**Hand-over note: dragonfly display for a soft-muscle laboratory**

The customer is a university laboratory that develops dielectric elastomer muscles. It wants to show them at conferences and in museum foyers: a set of three dragonfly robots that flap on the spot and never fly. It orders two sets a year.

One insect hangs from its supply wires alone. Two stand, one beating its wings below its body and the other above. Visitors must see the muscles work.

**What they ask for**
- Each insect at least 130 mm long and 100 mm across its spread wings, to read from two metres.
- A wing stroke of at least 50°, at 5 to 12 Hz, left and right in step.
- A standing insect stays up under 0.3 N sideways on its body.
- The set weighs under 500 g without leads, for hand luggage.
- Worn wings can be changed without breaking a glued joint.

**What it fits into**
- A closed, dry showcase at room temperature, with 350 × 300 mm of floor for the set.
- Their bench supply: up to 3.5 kV, 0.8 W for the set. Each insect has its own two-pole channel, which switches between supply and return through 6.8 MΩ, tunable from 5 to 12 Hz.
- Sockets for single-pole latching plugs, 6 mm in diameter and 24 mm long: four in a row on the floor, 12 mm apart, and two hanging from the roof. The hanging plugs' lower ends sit 290 mm above the floor.
- Open surface paths between the poles follow IEC 60664-1, pollution degree 1, at 2.1 kV rms.

We are a small model and instrument workshop. We can't pay for moulds at this number, and one person does all the fine handwork.

---

**1. What the brief comes down to**

A wing of about 0.5 g, with its centre 30 mm from its hinge, needs 0.5 g × 9.81 × 30 mm = 0.15 mN m just to be held level. The muscle must beat that and swing the wing 50°. The other cases are 0.3 N on a standing body, 3.5 kV across bare surfaces, and wings that wear out.

**2. The muscle is the hinge**

One choice is a rolled muscle pulling a hinged wing by a crank. A 20 mm roll that shortens by 8% moves 1.6 mm, so a 60° stroke needs a crank of about 1.6 mm. Play of 0.1 mm in each of two pivots would take an eighth of the stroke, and the roll would hide in the body.

I stick a stretched film over a window in a springy frame instead. The film's pull curls the frame, voltage relaxes the film, and the frame opens. Over 12 mm of curl, a swing from 12° to 80° shortens the chord from 12.0 to 11.0 mm, again 8%, with no pivot. The muscle stays in full view.

Fore and hind wing share one muscle per side. Separate ones would need four strips and two more electrode margins, cutting the driven length from 37 to about 29 mm and doubling the contacts.

**3. Film against spring**

- **Film:** 0.5 mm acrylic elastomer, stretched 3.5 times both ways, is 0.5 / 3.5² = 0.04 mm thick. It pulls with about 21 N/m, or 0.82 N across the 39 mm window.
- **Frame:** 0.23 mm drawn PET with two strips 3 mm wide. Their stiffness is 4,000 MPa × 6 × 0.23³ / 12 / 12 mm = 2.0 mN m per radian.
- **Set:** the strips are heat set to 27.5° on a 50 mm mandrel, so the film needs to bend them only the rest of the way.

Balancing an even curl gives a rest angle near 46°. The film also draws into a saddle and bows the bar beyond the window, which lengthens its lever, so I expect 60 to 70°. A 0.19 mm sheet has only 56% of the stiffness. The same balance then puts the wing near 85° before any saddle, which leaves it almost no room to swing past its rest.

At 95°, the end of the widest swing, the strips are bent 67.5° past their set: 4,000 × 0.115 × 1.18 / 12 = 45 MPa if the bend is even, against a yield of 100 MPa. Fatigue isn't shown: 8 Hz makes 29,000 beats an hour, so a trial wing must show the strips' life.

**4. Torque, and why the wings must resonate**

At 3.5 kV the field is 88 V/µm and the electrodes press with 0.30 MPa. The film's own stress is 21 / 0.04 = 0.52 MPa, so it stays taut. Over the 335 mm² where the electrodes overlap, the pull falls by 0.30 × 0.04 × 335 / 12 = 0.34 N.

The lever at 62° is 1.05 mm, which gives 0.36 mN m against the 0.15 needed. Near 26° the lever is only 0.45 mm and the torque just equals the weight.

Film and strips together leave about 1.2 mN m per radian, so a steady voltage moves the wing only 17°. Pulsing at the natural frequency must build that up threefold. With 0.5 g at a gyration radius of 33 mm, that frequency is about 7.5 Hz; I expect 8 to 9 Hz in practice. The two muscles of an insect hold 0.7 nF, so 6.8 MΩ charges them with a time constant of about 5 ms, against a half beat of 56 to 63 ms.

**5. One wing design for drooped and raised wings**

All six wings are one design in two hands. On the standing insect that beats upward they are fitted the other way up, film toward the spine. The angles differ because the wings are shown at different points of their stroke, on that insect even left and right, which must keep step when running.

**6. A body that clamps the wings and shows them**

Spine and keel are 2.5 mm clear acrylic, 7 mm wide at the wings. Each wing hooks on two pins by closed eyes, and two M1.6 nuts draw the keel down on both roots. Gluing the roots would be simpler but would scrap the body with every worn wing. The film starts to bend 0.5 mm clear of the plates, so it never works over their edges.

The body is 150 mm long. The tail's 3.7 mm waist gives the insect its shape and is the weak point. With a section modulus of 3.7 × 2.5² / 6 = 3.85 mm³ and a flexural strength of 115 MPa, it breaks at just under 5 N on the tip, 91 mm away. A sharp corner would lower that further, so the waist is rounded to a 2 mm radius on both sides, which leaves only a mild notch.

**7. Two poles on bare carbon**

The rear terminal is live. It feeds the electrodes on the keel's side through its nut, a copper tape round the keel and two smears of grease. The front terminal's collar feeds those on the spine's side through a tape round the spine. The poles therefore use opposite faces and opposite ends.

Electrodes are cut back 8 mm from the collar radius of the other pole's terminal. Round the film's edge there are 4 mm on each face, again 8 mm. Under the plates the clamped, tacky film has to seal one face from the other.

**8. Standing and hanging**

An acrylic foot of the chosen size would weigh 27 g and let the taller insect tip at about 0.1 N. In steel it weighs 177 g. With pad, rod and insect, 1.83 N acts 28 mm from the pad's edge, so tipping takes 1.83 × 28 / 97 = 0.53 N, and about 0.5 N toward the tail, since the insect's weight hangs off centre on that side.

The rods are 2 mm phenolic laminate, because a metal rod would bring a conductor from near the bare terminals down to the steel foot. They are slender: at 0.3 N the taller one carries 0.3 × 84 / 0.785 = 32 MPa, of about 100, and sways about 10 mm. With 9 g on top it then swings at about 9 Hz, near the wingbeat, so the rods must get thicker.

The third insect hangs belly up, since the long ends of its terminals are on that side. Its centre of gravity lies about 19 mm behind the thorax's middle and its rear terminal at 16 mm, so it hangs tail low.

**9. Leads**

The standing insects use miniature crocodile clips on 2.2 mm test leads. On the one with drooping wings the clips lean 16° forward and 26° back. The hanging insect has thin leads of 1.1 and 0.9 mm, held on its terminals by silicone sleeves, which hold about 2 N against its 0.06 N. All six end in bought latching plugs.

**Making, for two sets a year**
- Spine and keel: laser cut, then drilled and countersunk so that the pins seat truly.
- Frames: laser cut flat, strips set on the hot mandrel.
- Film: stretched on a ring and trimmed only after the frame is pressed on, which keeps the stretch.
- Electrodes: bought carbon grease, brushed through stencils.
- Terminals, pegs, sockets and feet: turned from bar. Rods: sawn and chamfered.
- Tapes: cut from foil and folded. Pads: laser cut from self-adhesive rubber.
- Bought: nuts, clips, sleeves, leads and plugs.

**Assembly**
1. Press each frame on its stretched film, brush both electrodes, dust the lobes with talc, and trim.
2. Epoxy terminals and pegs into the spine, with the keel on as a jig. Remove the keel.
3. Fold the tapes round spine and keel. Cement the sockets under two keels.
4. Hook on the wings, set the keel over them, and run the nuts on finger tight.
5. Draw the smears up the tapes. Measure capacitance and insulation at low voltage.
6. Join pads, feet, rods and insects. Fit clips and sleeves, then plug in.
7. Tune the frequency, then raise the voltage in steps.

For new wings, take off the leads and nuts and prise off the keel. Its tape and stand stay on it.

**Check against the brief**
- Three attitudes, muscles in view: met.
- Length: met, 150 mm against 130.
- Spread: met by geometry, 128 mm flat and about 120 mm with the wings 25° from flat, against 100.
- Stroke of 50°: to be tested. I expect 60 to 68°, but losses in the film and the air decide it.
- 5 to 12 Hz, in step: to be tested; both sides share one signal, but unequal wings lag differently, so they must be matched in pairs.
- 3.5 kV and 0.8 W: met by calculation. Charging takes 0.7 nF × 3,500² × 12 Hz × 3 = 0.31 W.
- 0.3 N sideways: met, about 0.5 N, or 0.4 N with both leads pulling, with visible sway.
- Mass: met, about 395 g of 500.
- Floor: met, about 300 × 260 mm of 350 × 300. The standing insects' wings should pass with about 8 mm to spare; that is less than the 10 mm of sway, which 3 mm rods would cut to about 2 mm.
- Sockets: met; plugs 6 × 24 mm, four 12 mm apart, two 290 mm up.
- Surface paths: laid out for 8 mm, just what 2.1 kV rms asks. Stencil and trimming errors must be worked out and the electrodes cut back by them. The seal under the plates is to be tested.
- Wing change: met; no glued joint is broken.
- No moulds: met; all is cut, turned, folded or bought. The one person's hours are still to be worked out.

**Trade-offs and open points**
- Rest angle varies with each roll of film, so each roll gets a trial wing.
- The frames creep, and the wings are wearing parts.
- The terminals are bare and must be shorted before handling. Memory is too weak a guard at 3.5 kV, so before release the showcase's door needs a switch that cuts the supply and empties the muscles. This need is missed. Showcase and supply are the laboratory's, so we have to work out with it where the switch sits, how it acts on the supply and how soon the muscles are then empty. The model doesn't have this switch yet.

design.py (build123d, millimetres) builds the pieces and their assembly, and ends with product, the parts list, where each made piece names the folder of its shop programs. Its other words: bodies: what moves as one, the first standing still; joins: how the copies of a body hold; joints: a tree, each at 0 in the pose drawn; cables: drawn only; order: each copy with the way it comes from, and how far; show: about six seconds of the product at work; stands: false if it is held, hung or bolted down; mounted: what a wall, door or bench holds; bends: pressed aside as the other moves; yearly: how many are made in a year; spec: the ratings, loads, sizes and flows of such a product; drives: what moves each axis.

FILE: design.py
"""Dragonfly robot with dielectric elastomer muscles, as a display of three: one hangs belly up on its leads (A), two stand on rods (B, C).

A dragonfly's own frame: origin in the middle of the thorax on the spine's inner face, x toward the tail, y to its left, z toward its belly.
A wing's own frame: the same, but z points from its spring frame to its film, the side to which it curls.
"""
import functools
import math

from build123d import *


# Spine and keel, clear acrylic
PLATE_T, BODY_W = 2.5, 7
NOSE_X, TAIL_X = -32, 118
MOUTH_R = 2.6
EYE_X, EYE_Y, EYE_R = -27.3, 3.8, 3.6
THORAX_END, WAIST_X, WAIST_W, WAIST_R = 21.5, 26, 3.6, 2  # the rounded corners leave the waist 3.7 wide
TAIL_W, TIP_R = 8, 1.5  # the waist breaks at about 5 N on the tip; a knock at 1 m/s gives 1.5 N before the light body gives way
NICK_R = 0.3
KEEL_L = 46

# Terminals and pegs stop on their sunk collars in the spine's back. A nut on each terminal draws the keel down on the wing roots
TERMINAL_X, PEG_X, REAR_X = 16, 6, 20.5
TERMINAL_D, TERMINAL_L, TERMINAL_PROUD, POINT = 1.6, 14, 3.2, 0.5
THREAD_PITCH, THREAD_L, THREAD_LEAD = 0.35, 6.2, 0.25  # M1.6
NUT_AF, NUT_H = 3.2, 1  # ISO 4035 M1.6
PEG_D, PEG_L = 2, 4
COLLAR, COLLAR_LAND = 0.5, 0.2
GLUE_GAP, KEEL_PLAY, LEAD_IN = 0.1, 0.2, 0.3
ENDS, PEGS = (-TERMINAL_X, TERMINAL_X), (-PEG_X, PEG_X, REAR_X)
PINS = {x: TERMINAL_D for x in ENDS} | {x: PEG_D for x in PEGS}

# Layers of a wing
FRAME_T = 0.23  # the spring, and the bar between window and fork that bears the film's pull: biaxially drawn PET, E 4 GPa, yield 100 MPa
FILM_T = 0.04  # 0.5 mm tacky acrylic elastomer, stretched 3.5 x 3.5, which pulls with 21 N/m, 0.83 N across the window
CARBON_T = 0.025  # a coat of carbon grease
FILM_Z, KEEL_Z = FRAME_T, FRAME_T + FILM_T
BELLY_Z = KEEL_Z + PLATE_T

# Wing root; spans are measured from the body's middle, along the sheet
ROOT_L = 45
SEAM, EYE_WALL = 0.1, 0.8  # left and right sheet meet under the keel, each hooked on two pins by closed eyes
EYES = {1: (-TERMINAL_X, PEG_X), -1: (-PEG_X, TERMINAL_X)}  # by the wing's hand
LIP = 0.5  # the film stays on the frame until it is this far clear of the plates' edges
CURL_START, CURL_L = BODY_W / 2 + LIP, 12  # the window's span, along which the two strips bend
CURL_END = CURL_START + CURL_L
PIVOT = CURL_START + CURL_L / 4
WINDOW_L = 39
CORNER_R, INNER_CORNER_R = 1.5, 0.8

# An electrode on each face of the film. Each keeps clear of the other pole's terminal, and no open surface path between the poles is shorter than CREEPAGE;
# under the plates the film's tack, pressed by the nuts, seals the way from one face to the other
PATCH_L, PATCH_W, PATCH_START = 37, 11.4, 0.1
CREEPAGE = 8  # IEC 60664-1, pollution degree 1, for 3.5 kV chopped to 2.1 kV rms
SMEAR_X, SMEAR_W, SMEAR_H, SMEAR_T = 15.3, 2.6, 2, 0.15  # the smear of grease from the patch up the side of the tape

# Lobes: x and span of the tip's centre, and the angles on the tip at which the rear and front edges leave it
LOBE_R = 5.2
FORE_LOBE, HIND_LOBE = (-19, 59, 22, 181), (13.3, 59, 10, 160)
FORK_X, FORK_SPAN, FORK_R = -1.5, 18.5, 0.4
# The film's pull along the body dishes each lobe against the curl, about a slanted line from the outer corner of its root
DISH_SPAN, DISH_SLANT, DISH_L = 18, 45, 8
DISH_LINES = [Pos(end * ROOT_L / 2, DISH_SPAN - CURL_END) * Rot(0, 0, -end * DISH_SLANT) for end in (-1, 1)]

# Wing angles from flat, positive toward the film. All six wings are one design, in two hands, and differ only in how they stand in their stroke.
# Unpowered, a raised wing rests near 62 degrees and a drooped one near 67; 10% of creep in the frame adds 6 degrees.
FREE_CURL = 27.5  # the strips' own set, given hot on a 50 mm mandrel: it decides the rest angle, and holds A's and C's wings up against their weight
STROKES = {"A": (10, 90), "B": (20, 95), "C": (10, 90)}  # the widest swing at resonance, up to which the controller raises the voltage
ANGLES = {"A": {"left": 57, "right": 57}, "B": {"left": 76, "right": 76}, "C": {"left": 26, "right": 48}}
DISHES = {"A": {"left": -15, "right": -15}, "B": {"left": -15, "right": -15}, "C": {"left": -15, "right": -30}}
FACING = {"A": 1, "B": 1, "C": -1}  # C's wings lie film side to the spine, and so curl toward its back
SIDES = {"left": 1, "right": -1}
FACES = {"Outer": -1, "Inner": 1}  # the film's face toward the window, and the one inside the curl

# Copper tape round spine and keel, ending short of the film
TAPE_T, TAPE_W, TAPE_LEG, TAPE_R = 0.05, 4, 2, 0.05
NUT_Z = {-TERMINAL_X: BELLY_Z, TERMINAL_X: BELLY_Z + TAPE_T}  # the rear nut presses on the keel's tape

# Stand: a socket under the keel, a rod, and a steel foot on a rubber pad, which tips only at 0.5 N sideways on the body; a lead pulls 0.05 N
ROD_D, ROD_L = 2, {"B": 87, "C": 75}
SOCKET_D, SOCKET_L, SOCKET_DEPTH, PILOT_L = 5, 6, 4.5, 0.6  # the pilot ends short of the peg in its hole, also in thin sheet
FOOT_D, FOOT_TOP_D, FOOT_H, FOOT_RIM, FOOT_EDGE, FOOT_DEPTH = 58, 22, 12, 5, 0.5, 8
PAD_D, PAD_T = 56, 1
ROD_Z = PAD_T + FOOT_H - FOOT_DEPTH
STAND_H = {fly: ROD_Z + length + SOCKET_L - SOCKET_DEPTH + BELLY_Z for fly, length in ROD_L.items()}

# Crocodile clip, along z from its nose
CLIP_L, JAW_W, JAW_L, JAW_BACK, TOOTH_PITCH, TOOTH_H, BARREL_D = 34, 2.6, 13, 1.85, 1.3, 0.55, 2.8
BOOT_ROWS = [(0, 2.6), (6, 3.2), (12, 3.9), (17, 4.3), (21, 3.6), (25, 2.1), (30, 1.8)]
BOOT_L, BOOT_WALL = BOOT_ROWS[-1][0], 0.3
GRIP_Z = BELLY_Z + 3.4  # where the jaws cross the terminal
BITE = 1.5

# Leads, insulated for 5 kV
TEST_LEAD_D, YELLOW_LEAD_D, DARK_LEAD_D = 2.2, 1.1, 0.9
SLEEVE_D, SLEEVE_L, SLEEVE_Z = 2, 16.5, BELLY_Z + NUT_H + 0.2
SLEEVE_RINGS, RING_R = (4.5, 10), 0.12
TERMINAL_TIP = TERMINAL_L - PLATE_T - TERMINAL_PROUD
PLUG_D, PLUG_L = 6, 24
PLUG_ROW_X, PLUG_ROW_Y, PLUG_PITCH = 130, 4, 12  # the bench unit's row of sockets for B and C
OVERHEAD_Z = 290  # and its two for A, at the end of a lead from the showcase's roof

# Where the three are: place, heading, pitch and roll. B's and C's wings pass each other with 8 mm to spare, whatever their phase
PLACES = {
    "A": Pos(0, 0, 166) * Rot(0, 0, 29.5) * Rot(0, 15, 0) * Rot(-4.5, 0, 0),
    "B": Pos(-6, 22.5, STAND_H["B"]) * Rot(0, 0, 146.5) * Rot(180, 0, 0),
    "C": Pos(41.5, 129.5, STAND_H["C"]) * Rot(0, 0, 114.5) * Rot(180, 0, 0),
}
RODS = {"B": -PEG_X, "C": PEG_X}  # the socket's pilot shares a hole of the keel with a peg
# Clips: dragonfly, terminal, boot, turn about the terminal, lean, and the length of jaw that the boot leaves bare
CLIPS = [("B", -TERMINAL_X, "Black", 0, -16, 10), ("B", TERMINAL_X, "Red", 0, 26, 5.5), ("C", -TERMINAL_X, "Black", 90, 11, 7), ("C", TERMINAL_X, "Red", 90, 1, 5.5)]


def point(place, x=0, y=0, z=0):
    return (place * Pos(x, y, z)).position


def way(place, x, y, z):
    return point(place, x, y, z) - place.position


def curled(span, z, angle):
    """y and z of the point of a wing that lies at span and z while the wing is flat."""
    turn = math.radians(angle) * min(max(span - CURL_START, 0), CURL_L) / CURL_L
    centre = FRAME_T / 2 + CURL_L / math.radians(angle)
    beyond = max(span - CURL_END, 0)
    return (min(span, CURL_START) + (centre - z) * math.sin(turn) + beyond * math.cos(turn),
            centre - (centre - z) * math.cos(turn) + beyond * math.sin(turn))


def wing_base(angle):
    """Where the curl ends and the lobes begin, on the frame's bare face."""
    return Pos(0, *curled(CURL_END, 0, angle)) * Rot(angle, 0, 0)


def bend_length(length, angle, z, thickness):
    """How much of a layer lies in a bend that takes this length of the frame."""
    return length - math.radians(angle) * (z + thickness / 2 - FRAME_T / 2)


def hand(fly, side):
    """1 for a wing on the +y side of its own frame, -1 for its mirror image."""
    return SIDES[side] * FACING[fly]


def curl_section(z, thickness, angle):
    """One layer of the curl, seen along the body."""
    with BuildSketch(Plane.YZ) as section:
        with BuildLine():
            for face in (z, z + thickness):
                ThreePointArc(*(curled(span, face, angle) for span in (CURL_START, CURL_START + CURL_L / 2, CURL_END)))
            for span in (CURL_START, CURL_END):
                Line(curled(span, z, angle), curled(span, z + thickness, angle))
        make_face()
    return section.sketch


def window_stencil(angle):
    """A round-cornered rectangle that follows the curl and reaches through the frame."""
    with BuildPart(mode=Mode.PRIVATE) as stencil:
        extrude(curl_section(-PLATE_T / 2, PLATE_T, angle), WINDOW_L / 2, both=True)
        corners = stencil.edges().filter_by(lambda edge: math.isclose(edge.length, PLATE_T))
        fillet(corners.group_by(Axis.Y)[-1], CORNER_R)
        fillet(stencil.edges().filter_by(Axis.Z).group_by(Axis.Y)[0], INNER_CORNER_R)
    return stencil.part


def root_outline(hand):
    """What lies flat of a wing: a bar under the keel with two eyes, notched round the other pins and the other wing's eyes."""
    with BuildSketch(mode=Mode.PRIVATE) as root:
        with Locations((0, SEAM)):
            Rectangle(ROOT_L, CURL_START - SEAM, align=(Align.CENTER, Align.MIN))
        for x, d in PINS.items():
            hole = (d + KEEL_PLAY) / 2
            with Locations((x, 0)):
                if x in EYES[hand]:
                    Circle(hole + EYE_WALL)
                Circle(hole + EYE_WALL + SEAM if x in EYES[-hand] else hole, mode=Mode.SUBTRACT)
    return root.sketch


@functools.cache
def lobes(overhang=0):
    """Fore and hind wing of the left side, flat, from the end of the curl outward."""
    start = CURL_END - overhang
    front, rear, fork = (-ROOT_L / 2, overhang), (ROOT_L / 2, overhang), (FORK_X, FORK_SPAN - start)
    with BuildSketch(mode=Mode.PRIVATE) as outline:
        with BuildLine():
            for (x, span, first, last), ahead, behind in ((FORE_LOBE, front, fork), (HIND_LOBE, fork, rear)):
                tip = CenterArc((x, span - start), LOBE_R, first, last - first)
                TangentArc(tip @ 0, behind, tangent=-(tip % 0))
                TangentArc(tip @ 1, ahead, tangent=tip % 1)
            Line(front, rear)
        make_face()
        fillet(outline.vertices().sort_by_distance((*fork, 0))[0], FORK_R)
        if overhang:
            Rectangle(ROOT_L, overhang, align=(Align.CENTER, Align.MIN))
    return outline.sketch


def through_sections(sections):
    """A solid through four-cornered sections, corner to corner; a plain loft twists between such thin ones."""
    rails = [Edge.make_spline(list(corners), parameters=list(range(len(sections)))) for corners in zip(*sections)]
    ends = [Face(Wire.make_polygon(section)) for section in (sections[0], sections[-1])]
    return Solid(Shell([*ends, *(Face.make_surface_from_curves(rails[k - 1], rails[k]) for k in range(4))]))


def flap(n, past=0, overhang=0):
    """What lies of lobe n so far past its dish line, with that line as the x axis."""
    lobe = lobes(overhang).face().split(Plane.YZ.offset(FORK_X), (Keep.BOTTOM, Keep.TOP)[n])
    return (DISH_LINES[n].inverse() * lobe).split(Plane.ZX.offset(past))


@functools.cache
def dished_lobes(z, thickness, dish, overhang=0):
    """One layer of both lobes: plane at the root, then rolled by the dish, and plane again to the tips."""
    centre, rolled = FRAME_T / 2 + DISH_L / math.radians(dish), bend_length(DISH_L, dish, z, thickness)
    with BuildPart(mode=Mode.PRIVATE) as sheet:
        extrude(Pos(0, 0, z) * (lobes(overhang) - [line * flap(n, 0, overhang) for n, line in enumerate(DISH_LINES)]), thickness, dir=(0, 0, 1))
        for n, line in enumerate(DISH_LINES):
            sections = []
            for share in (0, 0.25, 0.5, 0.75, 1):
                turned = line * Pos(0, 0, centre) * Rot(share * dish, 0, 0) * Pos(0, -share * rolled, z - centre)
                a, b = flap(n, share * rolled, overhang).edges().sort_by(Axis.Y)[0].vertices().sort_by(Axis.X)
                sections.append([point(turned, v.X, v.Y, height) for v, height in ((a, 0), (b, 0), (b, thickness), (a, thickness))])
            add(through_sections(sections))
            extrude(turned * flap(n, rolled, overhang), thickness, dir=way(turned, 0, 0, 1))
    return sheet.part


def spine_outline():
    """Head with two eyes and a mouth, straight thorax, narrow waist and lance-shaped tail."""
    with BuildSketch(mode=Mode.PRIVATE) as outline:
        with BuildLine():
            flank = Polyline((EYE_X, 0), (EYE_X, BODY_W / 2), (THORAX_END, BODY_W / 2))
            shoulder = TangentArc(flank @ 1, (WAIST_X, WAIST_W / 2), tangent=(1, 0))
            tail = ThreePointArc(shoulder @ 1, ((WAIST_X + TAIL_X) / 2, TAIL_W / 2), (TAIL_X - TIP_R, TIP_R))
            tip = RadiusArc(tail @ 1, (TAIL_X, 0), TIP_R)
            Line(tip @ 1, flank @ 0)
        make_face()
        mirror(about=Plane.XZ)
        with Locations((EYE_X, EYE_Y), (EYE_X, -EYE_Y)):
            Circle(EYE_R)
        with Locations((NOSE_X + MOUTH_R, 0)):
            Circle(MOUTH_R)
        fillet(outline.vertices().filter_by(lambda v: v.X < EYE_X + EYE_R and 1 < abs(v.Y) < BODY_W / 2 + 0.01), NICK_R)
        fillet(outline.vertices().filter_by(lambda v: abs(v.X - WAIST_X) < 0.01), WAIST_R)
    return outline.sketch


def keel_outline():
    with BuildSketch(mode=Mode.PRIVATE) as outline:
        SlotOverall(KEEL_L, BODY_W)
    return outline.sketch


def drilled_plate(outline, play, sunk):
    """A plate under z = 0 with the five holes, countersunk from above."""
    with BuildPart() as plate:
        extrude(outline, PLATE_T, dir=(0, 0, -1))
        for x, d in PINS.items():
            with Locations((x, 0, 0)):
                CounterSinkHole((d + play) / 2, d / 2 + sunk, counter_sink_angle=90)
    return plate.part


def make_spine():
    """Its back is z = 0, where the pins' collars lie flush."""
    return drilled_plate(spine_outline(), GLUE_GAP, COLLAR + COLLAR_LAND)


def make_keel():
    """Its face toward the wings is z = 0, with a lead-in for each pin."""
    return drilled_plate(keel_outline(), KEEL_PLAY, KEEL_PLAY / 2 + LEAD_IN)


def make_wing_frame(fly, side):
    """The spring of one side: two lobes on two narrow strips, with the muscle's window between them."""
    angle = ANGLES[fly][side]
    with BuildPart() as frame:
        extrude(root_outline(hand(fly, side)), FRAME_T)
        extrude(curl_section(0, FRAME_T, angle), ROOT_L / 2, both=True)
        add(wing_base(angle) * dished_lobes(0, FRAME_T, DISHES[fly][side]))
        add(window_stencil(angle), mode=Mode.SUBTRACT)
        if hand(fly, side) < 0:
            mirror(about=Plane.XZ, mode=Mode.REPLACE)
    return frame.part


def make_muscle_film(fly, side):
    """The stretched dielectric. It sticks to the whole frame, strips included, so that the window holds its stretch on all four sides."""
    angle = ANGLES[fly][side]
    # In the window the film draws itself into a saddle inside the strips' arc, which is the muscle's lever.
    overhang = CURL_L - bend_length(CURL_L, angle, FILM_Z, FILM_T)  # it has the frame's flat outline, and lies inside the bend
    with BuildPart() as film:
        extrude(Pos(0, 0, FILM_Z) * root_outline(hand(fly, side)), FILM_T)
        extrude(curl_section(FILM_Z, FILM_T, angle), ROOT_L / 2, both=True)
        add(wing_base(angle) * dished_lobes(FILM_Z, FILM_T, DISHES[fly][side], overhang))
        if hand(fly, side) < 0:
            mirror(about=Plane.XZ, mode=Mode.REPLACE)
    return film.part


def patch_outline(end, width=PATCH_W):
    """An electrode as stencilled, fed at the front (-1) or rear (1) end, and cut back round the terminal at the other."""
    with BuildSketch(mode=Mode.PRIVATE) as patch:
        with Locations((0, CURL_START + PATCH_START)):
            Rectangle(PATCH_L, width, align=(Align.CENTER, Align.MIN))
        fillet(patch.vertices().group_by(Axis.Y)[-1], CORNER_R)
        fillet(patch.vertices().group_by(Axis.Y)[0], INNER_CORNER_R)
        with Locations((end * SMEAR_X, CURL_START)):
            Rectangle(SMEAR_W, 2 * LIP)
        with Locations((-end * TERMINAL_X, 0)):
            Circle(TERMINAL_D / 2 + COLLAR + CREEPAGE, mode=Mode.SUBTRACT)
    return patch.sketch


def on_keel_side(fly, face):
    """The electrodes on the keel's side are fed from the rear tape, those on the spine's side from the front one."""
    return FACES[face] == FACING[fly]


def make_electrode(fly, side, face):
    """The black patch on one face of the film, in one coat with its smear, which runs over the lip and up the tape."""
    angle, end, tape = ANGLES[fly][side], 1 if on_keel_side(fly, face) else -1, BODY_W / 2 + TAPE_T
    near, far = (Vector(0, *curled(span, FILM_Z, angle)) for span in (CURL_START, CURL_END))
    chord = Pos(near) * Rot(angle / 2, 0, 0) * Pos(0, -CURL_START)
    if face == "Inner":
        z, lip, foot = KEEL_Z, KEEL_Z, [(CURL_START, KEEL_Z + SMEAR_T)]
    else:
        z, lip, foot = FILM_Z - CARBON_T, 0, [(CURL_START, FILM_Z), (CURL_START + SMEAR_T, FILM_Z), (CURL_START + SMEAR_T, 0)]
    top = lip + FACES[face] * SMEAR_H
    with BuildPart() as electrode:
        extrude(curl_section(z, CARBON_T, angle), WINDOW_L / 2, both=True)
        extrude(chord * patch_outline(end, PATCH_W * (far - near).length / CURL_L), PLATE_T, both=True, mode=Mode.INTERSECT)
        with BuildSketch(Plane.YZ.offset(end * SMEAR_X)):
            Polygon((tape, top), (tape, lip), (CURL_START, lip), *foot, (tape + SMEAR_T, top), align=None)
        extrude(amount=SMEAR_W / 2, both=True)
        if hand(fly, side) < 0:
            mirror(about=Plane.XZ, mode=Mode.REPLACE)
    return electrode.part


def collared_pin(diameter, length, edge, proud=0):
    """Along z from the collar's flat face; its cone seats in the spine's countersink."""
    r = diameter / 2
    tip = [(0, -proud), (r - POINT, -proud), (r, POINT - proud), (r, 0)] if proud else [(0, 0)]
    with BuildPart() as pin:
        with BuildSketch(Plane.XZ):
            Polygon(*tip, (r + COLLAR, 0), (r + COLLAR, COLLAR_LAND), (r, COLLAR_LAND + COLLAR), (r, length - edge), (r - edge, length), (0, length), align=None)
        revolve(axis=Axis.Z)
    return pin.part


def make_terminal():
    return collared_pin(TERMINAL_D, TERMINAL_L - TERMINAL_PROUD, THREAD_LEAD, TERMINAL_PROUD)


def make_peg():
    return collared_pin(PEG_D, PEG_L, LEAD_IN)


def make_nut():
    with BuildPart() as nut:
        with BuildSketch():
            RegularPolygon(NUT_AF / 2, 6, major_radius=False)
        extrude(amount=NUT_H)
        Hole(TERMINAL_D / 2)
    return nut.part


def make_contact_tape():
    """Folded over a plate's outer face, z = 0, and up both its sides; the terminal passes through it."""
    with BuildPart() as tape:
        with BuildSketch(Plane.YZ) as fold:
            with Locations((0, -TAPE_T)):
                Rectangle(BODY_W + 2 * TAPE_T, TAPE_LEG + TAPE_T, align=(Align.CENTER, Align.MIN))
            Rectangle(BODY_W, TAPE_LEG, align=(Align.CENTER, Align.MIN), mode=Mode.SUBTRACT)
            fillet(fold.vertices().group_by(Axis.Y)[0], TAPE_R + TAPE_T)
            fillet(fold.vertices().filter_by(lambda v: abs(v.Y) < 1e-6 and abs(v.X) < BODY_W / 2 + 1e-6), TAPE_R)
        extrude(amount=TAPE_W / 2, both=True)
        Hole((TERMINAL_D + GLUE_GAP) / 2)
    return tape.part


def make_stand_socket():
    """Its shoulder, z = 0, is cemented under the keel, located by the pilot; the rod stops on the floor of its bore."""
    with BuildPart() as socket:
        Cylinder(SOCKET_D / 2, SOCKET_L, align=(Align.CENTER, Align.CENTER, Align.MIN))
        Cylinder((PEG_D + KEEL_PLAY - GLUE_GAP) / 2, PILOT_L, align=(Align.CENTER, Align.CENTER, Align.MAX))
        rims = socket.edges().filter_by(GeomType.CIRCLE).sort_by(Axis.Z)
        chamfer([rims[0], rims[-1]], LEAD_IN)
        with Locations((0, 0, SOCKET_L)):
            CounterSinkHole((ROD_D + GLUE_GAP) / 2, (ROD_D + GLUE_GAP) / 2 + LEAD_IN, SOCKET_DEPTH, counter_sink_angle=90)
    return socket.part


def make_stand_rod(fly):
    with BuildPart() as rod:
        Cylinder(ROD_D / 2, ROD_L[fly], align=(Align.CENTER, Align.CENTER, Align.MIN))
        chamfer(rod.edges().filter_by(GeomType.CIRCLE), LEAD_IN)
    return rod.part


def make_stand_foot():
    with BuildPart() as foot:
        with BuildSketch(Plane.XZ):
            Polygon((0, 0), (FOOT_D / 2, 0), (FOOT_D / 2, FOOT_RIM), (FOOT_TOP_D / 2, FOOT_H), (0, FOOT_H), align=None)
        revolve(axis=Axis.Z)
        chamfer(foot.edges().filter_by(GeomType.CIRCLE).sort_by(Axis.Z)[0], FOOT_EDGE)
        with Locations((0, 0, FOOT_H)):
            CounterSinkHole((ROD_D + GLUE_GAP) / 2, (ROD_D + GLUE_GAP) / 2 + LEAD_IN, FOOT_DEPTH, counter_sink_angle=90)
    return foot.part


def make_stand_pad():
    with BuildPart() as pad:
        with BuildSketch():
            Circle(PAD_D / 2)
        extrude(amount=PAD_T)
    return pad.part


def make_clip():
    """Two toothed jaws, open by the terminal's diameter, with their thumb lever and crimp barrel."""
    gape = TERMINAL_D / 2
    teeth = [(gape + TOOTH_H * (k % 2), k * TOOTH_PITCH / 2) for k in range(round(2 * JAW_L / TOOTH_PITCH) + 1)]
    with BuildPart() as clip:
        with BuildSketch(Plane.YZ):
            Polygon(*teeth, (0, JAW_L + 1), (0, JAW_L + 9), (JAW_BACK, JAW_L + 11), (JAW_BACK + 0.5, JAW_L + 10), (JAW_BACK, JAW_L), (JAW_BACK, 5), (gape + 0.7, 0), align=None)
            mirror(about=Plane.YZ)
        extrude(amount=JAW_W / 2, both=True)
        with Locations((0, 0, JAW_L + 4)):
            Cylinder(BARREL_D / 2, CLIP_L - JAW_L - 4, align=(Align.CENTER, Align.CENTER, Align.MIN))
    return clip.part


def make_boot():
    with BuildPart() as boot:
        with BuildSketch(Plane.XZ):
            with BuildLine():
                skin = Spline([(r, z) for z, r in BOOT_ROWS])
                room = Spline([(r - BOOT_WALL, z) for z, r in BOOT_ROWS[:5]])
                Polyline(room @ 1, (BARREL_D / 2, BOOT_L - 7), (BARREL_D / 2, BOOT_L), skin @ 1)
                Line(skin @ 0, room @ 0)
            make_face()
        revolve(axis=Axis.Z)
    return boot.part


def make_sleeve(lead_d):
    """Stretched over terminal and lead, it squeezes the lead's bared end onto the terminal, and holds about 2 N."""
    with BuildPart() as sleeve:
        Cylinder(SLEEVE_D / 2, SLEEVE_L, align=(Align.CENTER, Align.CENTER, Align.MIN))
        Hole(lead_d / 2)
        Cylinder(TERMINAL_D / 2 - 0.05, TERMINAL_TIP - SLEEVE_Z, align=(Align.CENTER, Align.CENTER, Align.MIN), mode=Mode.SUBTRACT)
        with Locations(*((0, 0, z) for z in SLEEVE_RINGS)):
            Torus(SLEEVE_D / 2, RING_R, mode=Mode.SUBTRACT)
    return sleeve.part


def make_plug():
    """A shrouded pin, along z from the lead's entry."""
    with BuildPart() as plug:
        Cylinder(PLUG_D / 2, PLUG_L, align=(Align.CENTER, Align.CENTER, Align.MIN))
        chamfer(plug.edges().sort_by(Axis.Z)[0], PLUG_D / 4)
        with BuildSketch(Plane.XY.offset(PLUG_L)):
            Circle(PLUG_D / 2 - 0.6)
            Circle(PLUG_D / 6, mode=Mode.SUBTRACT)
        extrude(amount=-PLUG_L / 3, mode=Mode.SUBTRACT)
    return plug.part


def wing_place(fly):
    return PLACES[fly] if FACING[fly] > 0 else PLACES[fly] * Pos(0, 0, KEEL_Z) * Rot(180, 0, 0)


def clip_place(fly, x, turn, lean):
    return PLACES[fly] * Pos(x, 0, GRIP_Z) * Rot(0, 0, turn) * Rot(0, lean, 0) * Pos(0, 0, -BITE)


A, B, C = (wing_place(fly) for fly in PLACES)
WINGS = [(fly, side) for fly in PLACES for side in SIDES]
FEET = [point(PLACES[fly], x, 0, STAND_H[fly]) for fly, x in RODS.items()]
CLIP_PLACES = [clip_place(fly, x, turn, lean) for fly, x, _, turn, lean, _ in CLIPS]
BOOTS = [(colour, place * Pos(0, 0, bare)) for (_, _, colour, _, _, bare), place in zip(CLIPS, CLIP_PLACES)]

# The leads, front then rear for each dragonfly: their ways, and their plugs. B's and C's lie slack on the bench
BENCH_Z = TEST_LEAD_D / 2
BENCH_PLUGS = [Pos(PLUG_ROW_X, PLUG_ROW_Y + k * PLUG_PITCH, PLUG_D / 2) * Rot(0, 90, 0) for k in (1, 0, 2, 3)]
TEST_LEADS = list(zip([
    [((23, 3, 32), (0.4, -0.2, -1)), ((54, -4, BENCH_Z), (1, 0, 0)), ((100, 12, BENCH_Z), (1, 0.35, 0))],
    [((-41, 44, 44), (-0.5, 0.1, -1)), ((-56, 12, BENCH_Z), (0, -1, 0)), ((-5, -28, BENCH_Z), (1, -0.1, 0)), ((90, -8, BENCH_Z), (1, 0.45, 0))],
    [((61, 112, 31), (0.55, -0.4, -0.8)), ((71, 106, 22), (0.65, -0.55, -0.6)), ((84, 76, BENCH_Z), (0, -1, 0)), ((100, 35, BENCH_Z), (1, -0.7, 0))],
    [((40, 140, 25), (0.35, -0.15, -1)), ((55, 137, 13), (1, 0, -0.35)), ((94, 116, BENCH_Z), (0.45, -1, 0)), ((104, 60, BENCH_Z), (0.25, -1, 0))],
], BENCH_PLUGS))
HANGING_LEADS = [
    ([(point(A, -TERMINAL_X, 0, SLEEVE_Z + SLEEVE_L), way(A, 0, 0, 1)), ((-4.5, 0, 206), (0.42, 0.15, 1)), ((9.5, 3, 244), (0.25, 0.1, 1))], Pos(12.5, 6, OVERHEAD_Z)),
    ([(point(A, TERMINAL_X, 0, SLEEVE_Z + SLEEVE_L), way(A, 0, 0, 1)), ((19.5, 12, 208), (-0.04, -0.05, 1)), ((18, 10, 243), (0, -0.05, 1))], Pos(19.5, 8, OVERHEAD_Z)),
]
PLUGS = [place for _, place in TEST_LEADS + HANGING_LEADS]

if __name__ == "__main__":
    spine, keel, terminal, peg, nut, tape = make_spine(), make_keel(), make_terminal(), make_peg(), make_nut(), make_contact_tape()
    socket, foot, pad = make_stand_socket(), make_stand_foot(), make_stand_pad()
    clip, boot, plug = make_clip(), make_boot(), make_plug()
    assembly = Compound(children=[
        *[place * Pos(0, 0, -PLATE_T) * Rot(180, 0, 0) * spine for place in PLACES.values()],  # Spine
        *[place * Pos(0, 0, KEEL_Z) * Rot(180, 0, 0) * keel for place in PLACES.values()],  # Keel
        A * make_wing_frame("A", "left"),  # Wing frame A left-1
        A * make_wing_frame("A", "right"),  # Wing frame A right-1
        B * make_wing_frame("B", "left"),  # Wing frame B left-1
        B * make_wing_frame("B", "right"),  # Wing frame B right-1
        C * make_wing_frame("C", "left"),  # Wing frame C left-1
        C * make_wing_frame("C", "right"),  # Wing frame C right-1
        A * make_muscle_film("A", "left"),  # Muscle film A left-1
        A * make_muscle_film("A", "right"),  # Muscle film A right-1
        B * make_muscle_film("B", "left"),  # Muscle film B left-1
        B * make_muscle_film("B", "right"),  # Muscle film B right-1
        C * make_muscle_film("C", "left"),  # Muscle film C left-1
        C * make_muscle_film("C", "right"),  # Muscle film C right-1
        A * make_electrode("A", "left", "Outer"),  # Outer electrode A left-1
        A * make_electrode("A", "left", "Inner"),  # Inner electrode A left-1
        A * make_electrode("A", "right", "Outer"),  # Outer electrode A right-1
        A * make_electrode("A", "right", "Inner"),  # Inner electrode A right-1
        B * make_electrode("B", "left", "Outer"),  # Outer electrode B left-1
        B * make_electrode("B", "left", "Inner"),  # Inner electrode B left-1
        B * make_electrode("B", "right", "Outer"),  # Outer electrode B right-1
        B * make_electrode("B", "right", "Inner"),  # Inner electrode B right-1
        C * make_electrode("C", "left", "Outer"),  # Outer electrode C left-1
        C * make_electrode("C", "left", "Inner"),  # Inner electrode C left-1
        C * make_electrode("C", "right", "Outer"),  # Outer electrode C right-1
        C * make_electrode("C", "right", "Inner"),  # Inner electrode C right-1
        *[place * Pos(x, 0, -PLATE_T) * terminal for place in PLACES.values() for x in ENDS],  # Terminal
        *[place * Pos(x, 0, -PLATE_T) * peg for place in PLACES.values() for x in PEGS],  # Peg
        *[place * Pos(x, 0, NUT_Z[x]) * nut for place in PLACES.values() for x in ENDS],  # Nut
        *[place * at * tape for place in PLACES.values() for at in (Pos(-TERMINAL_X, 0, -PLATE_T), Pos(TERMINAL_X, 0, BELLY_Z) * Rot(180, 0, 0))],  # Contact tape
        *[Pos(at) * pad for at in FEET],  # Stand pad
        *[Pos(at) * Pos(0, 0, PAD_T) * foot for at in FEET],  # Stand foot
        Pos(FEET[0]) * Pos(0, 0, ROD_Z) * make_stand_rod("B"),  # Long stand rod-1
        Pos(FEET[1]) * Pos(0, 0, ROD_Z) * make_stand_rod("C"),  # Stand rod-1
        *[PLACES[fly] * Pos(x, 0, BELLY_Z) * socket for fly, x in RODS.items()],  # Stand socket
        *[place * clip for place in CLIP_PLACES],  # Crocodile clip
        *[place * boot for colour, place in BOOTS if colour == "Black"],  # Black boot
        *[place * boot for colour, place in BOOTS if colour == "Red"],  # Red boot
        A * Pos(-TERMINAL_X, 0, SLEEVE_Z) * make_sleeve(YELLOW_LEAD_D),  # Yellow sleeve-1
        A * Pos(TERMINAL_X, 0, SLEEVE_Z) * make_sleeve(DARK_LEAD_D),  # Dark sleeve-1
        *[place * plug for place in PLUGS[0::2]],  # Black plug
        *[place * plug for place in PLUGS[1::2]],  # Red plug
    ])


def made(name, material, finish, **more):
    return {name: {"folder": name.lower().replace(" ", "_"), "material": material, "finish": finish, **more}}


def put(*copies, way_in, travel):
    return {"put": list(copies), "from": way_in, "travel": travel}


def lead(d, finish, start, route):
    between, end = route
    return {"d": d, "finish": finish, "through": [["frame", at, along] for at, along in [(point(start), way(start, 0, 0, 1)), *between, (point(end), way(end, 0, 0, 1))]]}


CLIP_NAME = "miniature crocodile clip 35 mm, nickel-plated steel, with PVC boot"
RED, YELLOW = "#a01820 plastic", "#e0b810 plastic"
GREASE = {"bought": "conductive carbon grease", "material": "rubber", "finish": "black rubber"}
pieces = {
    **made("Spine", "acrylic", "clear"), **made("Keel", "acrylic", "clear"), **made("Peg", "acrylic", "clear"),
    **made("Terminal", "copper", "copper"), **made("Contact tape", "copper", "copper"),
    **made("Stand rod", "phenolic laminate", "black plastic"), **made("Long stand rod", "phenolic laminate", "black plastic"),
    **made("Stand socket", "acrylic", "clear"),
    **made("Stand foot", "free-cutting steel 11SMnPb30", "blackened steel"), **made("Stand pad", "rubber", "black rubber"),
    "Nut": {"bought": "ISO4035 M1.6", "finish": "brass"},
    "Crocodile clip": {"bought": CLIP_NAME, "material": "mild steel S235", "finish": "nickel", "grams": 1.2},
    "Black boot": {"bought": CLIP_NAME, "material": "PVC", "finish": "black plastic", "grams": 0.4},
    "Red boot": {"bought": CLIP_NAME, "material": "PVC", "finish": RED, "grams": 0.4},
    "Yellow sleeve": {"bought": "silicone sleeving 0.8 x 1.6, yellow", "material": "silicone", "finish": YELLOW, "grams": 0.03},
    "Dark sleeve": {"bought": "silicone sleeving 0.8 x 1.6, grey", "material": "silicone", "finish": "dark grey plastic", "grams": 0.03},
    "Black plug": {"bought": "subminiature high-voltage plug, shrouded 2 mm pin, latching, 5 kV, black", "material": "PA6", "finish": "black plastic", "grams": 1.2},
    "Red plug": {"bought": "subminiature high-voltage plug, shrouded 2 mm pin, latching, 5 kV, red", "material": "PA6", "finish": RED, "grams": 1.2},
}
# The three bodies stand still, each on its own rod or leads, and count as one frame
bodies, joints, drives, joins, bends, order = {"frame": ["Spine-1"]}, [], [], [], [], []

for n, (fly, place) in enumerate(PLACES.items(), 1):
    belly, back = way(place, 0, 0, 1), way(place, 0, 0, -1)
    spine_copy, keel_copy = f"Spine-{n}", f"Keel-{n}"
    terminals, nuts, tapes = ([f"{piece}-{k}" for k in (2 * n - 1, 2 * n)] for piece in ("Terminal", "Nut", "Contact tape"))
    pegs = [f"Peg-{k}" for k in (3 * n - 2, 3 * n - 1, 3 * n)]
    joins += [[pin, spine_copy, "glue"] for pin in terminals + pegs]  # epoxy, cured with the keel on as a jig
    # Conductive adhesive: the front tape sticks to its terminal's collar. The rear one is only pressed by its nut,
    # so that with both nuts off only the old wings' tack holds the keel, which is prised off, tape and stand with it, for new wings
    joins += [[tapes[0], spine_copy, "glue"], [tapes[0], terminals[0], "glue"], [tapes[1], keel_copy, "glue"]]
    steps = [{"put": [spine_copy]}, put(*terminals, *pegs, way_in=back, travel=12), put(tapes[0], way_in=back, travel=5)]
    under_keel = [tapes[1]]
    if fly in RODS:
        under_keel.append(f"Stand socket-{n - 1}")
        joins.append([under_keel[-1], keel_copy, "glue"])  # solvent cement
    order.append({"group": f"keel {fly}", "steps": [{"put": [keel_copy]}, put(*under_keel, way_in=belly, travel=5)]})
    for side in SIDES:
        name, angle, mirrored = f"{fly} {side} wing", ANGLES[fly][side], hand(fly, side)
        frame, film, outer, inner = bodies[name] = [f"{piece} {fly} {side}-1" for piece in ("Wing frame", "Muscle film", "Outer electrode", "Inner electrode")]
        pieces |= made(frame[:-2], "PET", "clear", flexible=True)
        pieces |= made(film[:-2], "rubber", "clear")  # acrylic elastomer, VHB 4905, which takes its bends from the frame
        pieces |= {outer[:-2]: GREASE, inner[:-2]: GREASE}
        # Only the strips and the window bend: root, lip and smears stay where the keel holds them. The hinge turns the wing as one
        pivot_y, pivot_z = curled(PIVOT, FRAME_T / 2, angle)
        joints.append({"name": name, "type": "hinge", "on": "frame", "moves": name, "at": point(wing_place(fly), 0, mirrored * pivot_y, pivot_z),
                       "axis": way(wing_place(fly), mirrored, 0, 0), "range": [end - angle for end in STROKES[fly]], "flexes": frame})
        # 3.5 kV across 40 um take 0.30 of the film's 0.52 MPa away on 335 mm2, or 0.34 N of its pull, which acts on the saddle's lever.
        drives.append({"joint": name, "by": [spine_copy, film], "rated": 0.00029, "peak": 0.00036, "speed": 1750})
        joins += [[piece, film, "glue"] for piece in (frame, outer, inner)]  # the film's own tack
        bends += [[layer, plate] for layer in (film, outer) for plate in (spine_copy, keel_copy)]  # film and coat bend beside the plates that clamp the root
        # The film stays stretched on its ring while the frame is pressed flat on it and both faces are stencilled, and is trimmed only then.
        # The smears are drawn up the tapes with a brush once the keel is on
        order.append({"group": name, "steps": [{"put": [frame]}, put(film, way_in=way(wing_place(fly), 0, 0, 1), travel=70),
                                               *({"put": [coat], "in_place": "poured"} for coat in (outer, inner))]})
        steps.append(put(f"@{name}", way_in=belly, travel=70))
    steps += [put(f"@keel {fly}", way_in=belly, travel=70), put(*nuts, way_in=belly, travel=8)]  # finger tight, about 15 N each
    order.append({"group": f"dragonfly {fly}", "steps": steps})

UP = [0, 0, 1]
for n, (fly, rod) in enumerate(zip(RODS, ("Long stand rod-1", "Stand rod-1")), 1):
    joins += [[rod, f"Stand {end}-{n}", "glue"] for end in ("foot", "socket")]  # epoxy
    joins.append([f"Stand pad-{n}", f"Stand foot-{n}", "glue"])  # self-adhesive
    order += [put(copy, way_in=UP, travel=20) for copy in (f"Stand pad-{n}", f"Stand foot-{n}", rod, f"@dragonfly {fly}")]
for n, ((colour, _), place) in enumerate(zip(BOOTS, CLIP_PLACES), 1):
    joins.append([f"Crocodile clip-{n}", f"Terminal-{n + 2}", "clamp"])
    order.append(put(f"Crocodile clip-{n}", f"{colour} boot-{(n + 1) // 2}", way_in=way(place, 0, 0, 1), travel=8))
joins += [["Yellow sleeve-1", "Terminal-1", "press"], ["Dark sleeve-1", "Terminal-2", "press"]]
order += [put("@dragonfly A", way_in=UP, travel=20), put("Yellow sleeve-1", "Dark sleeve-1", way_in=way(A, 0, 0, 1), travel=10),
          put(*(f"{colour} plug-{n}" for colour in ("Black", "Red") for n in range(1, len(PLACES) + 1)), way_in=UP, travel=10)]

SWINGS = {"A": (12, 80), "B": (25, 85), "C": (12, 80)}
UNDER_VOLTAGE, DISCHARGED = ([SWINGS[fly][end] - ANGLES[fly][side] for fly, side in WINGS] for end in (0, 1))
SWELL = [0.3, 0.6, 0.85, 1, 1, 1, 1, 1, 0.6, 0.3]
HALF_BEAT = 0.29


def stroke(swings, share):
    return {"move": {f"{fly} {side} wing": round(swing * share, 1) for (fly, side), swing in zip(WINGS, swings)}, "seconds": HALF_BEAT}


product = {
    "name": "Dragonfly robots with dielectric elastomer muscles",
    "yearly": 2,
    "pieces": pieces,
    "bodies": bodies,
    "joins": joins,
    "joints": joints,
    "drives": drives,
    "bends": bends,
    # Supply: one rail from a bench converter, adjustable to 3.5 kV, 1.5 mA peak. For each dragonfly a high-voltage half bridge, tunable from 5 to 12 Hz,
    # chops it at the wings' natural frequency: on for 40% of a beat, and to the return for the rest, both through 6.8 MOhm, which limits it to 0.5 mA.
    # These are a unit of their own and are left out: the leads end at their plugs.
    # Muscles: the two of a dragonfly lie in parallel, 0.7 nF together, and charge and discharge with a time constant of 5 ms.
    #   Live: red plug, red lead and clip (A: dark lead and sleeve), rear terminal, its nut, keel tape, smears, electrodes on the keel's side.
    #   Return: electrodes on the spine's side, smears, spine tape, front terminal's collar, black clip and lead (A: yellow), black plug.
    # Stop: the bench unit's switch cuts the converter and its bleeder empties the muscles. There is no brake, encoder, sensor or board.
    "cables": [
        *(lead(TEST_LEAD_D, pieces[f"{colour} boot"]["finish"], place * Pos(0, 0, CLIP_L), route) for (colour, _), place, route in zip(BOOTS, CLIP_PLACES, TEST_LEADS)),
        lead(YELLOW_LEAD_D, YELLOW, A * Pos(-TERMINAL_X, 0, TERMINAL_TIP), HANGING_LEADS[0]),
        lead(DARK_LEAD_D, "dark grey plastic", A * Pos(TERMINAL_X, 0, TERMINAL_TIP), HANGING_LEADS[1]),
    ],
    "order": order,
    "show": [*(stroke(swings, share) for share in SWELL for swings in (UNDER_VOLTAGE, DISCHARGED)), stroke(DISCHARGED, 0)],
    # B and C stand by themselves. A hangs on its leads with 0.06 N, from plugs that latch in their sockets
    "stands": False,
    "mounted": ["Black plug-3", "Red plug-3"],
    # The mass is an estimate: three dragonflies of 5 to 9 g, two stands of 180 g, and 14 g of clips and plugs
    "spec": {"grams": 395, "volts": 3500, "watts": 0.8},
}
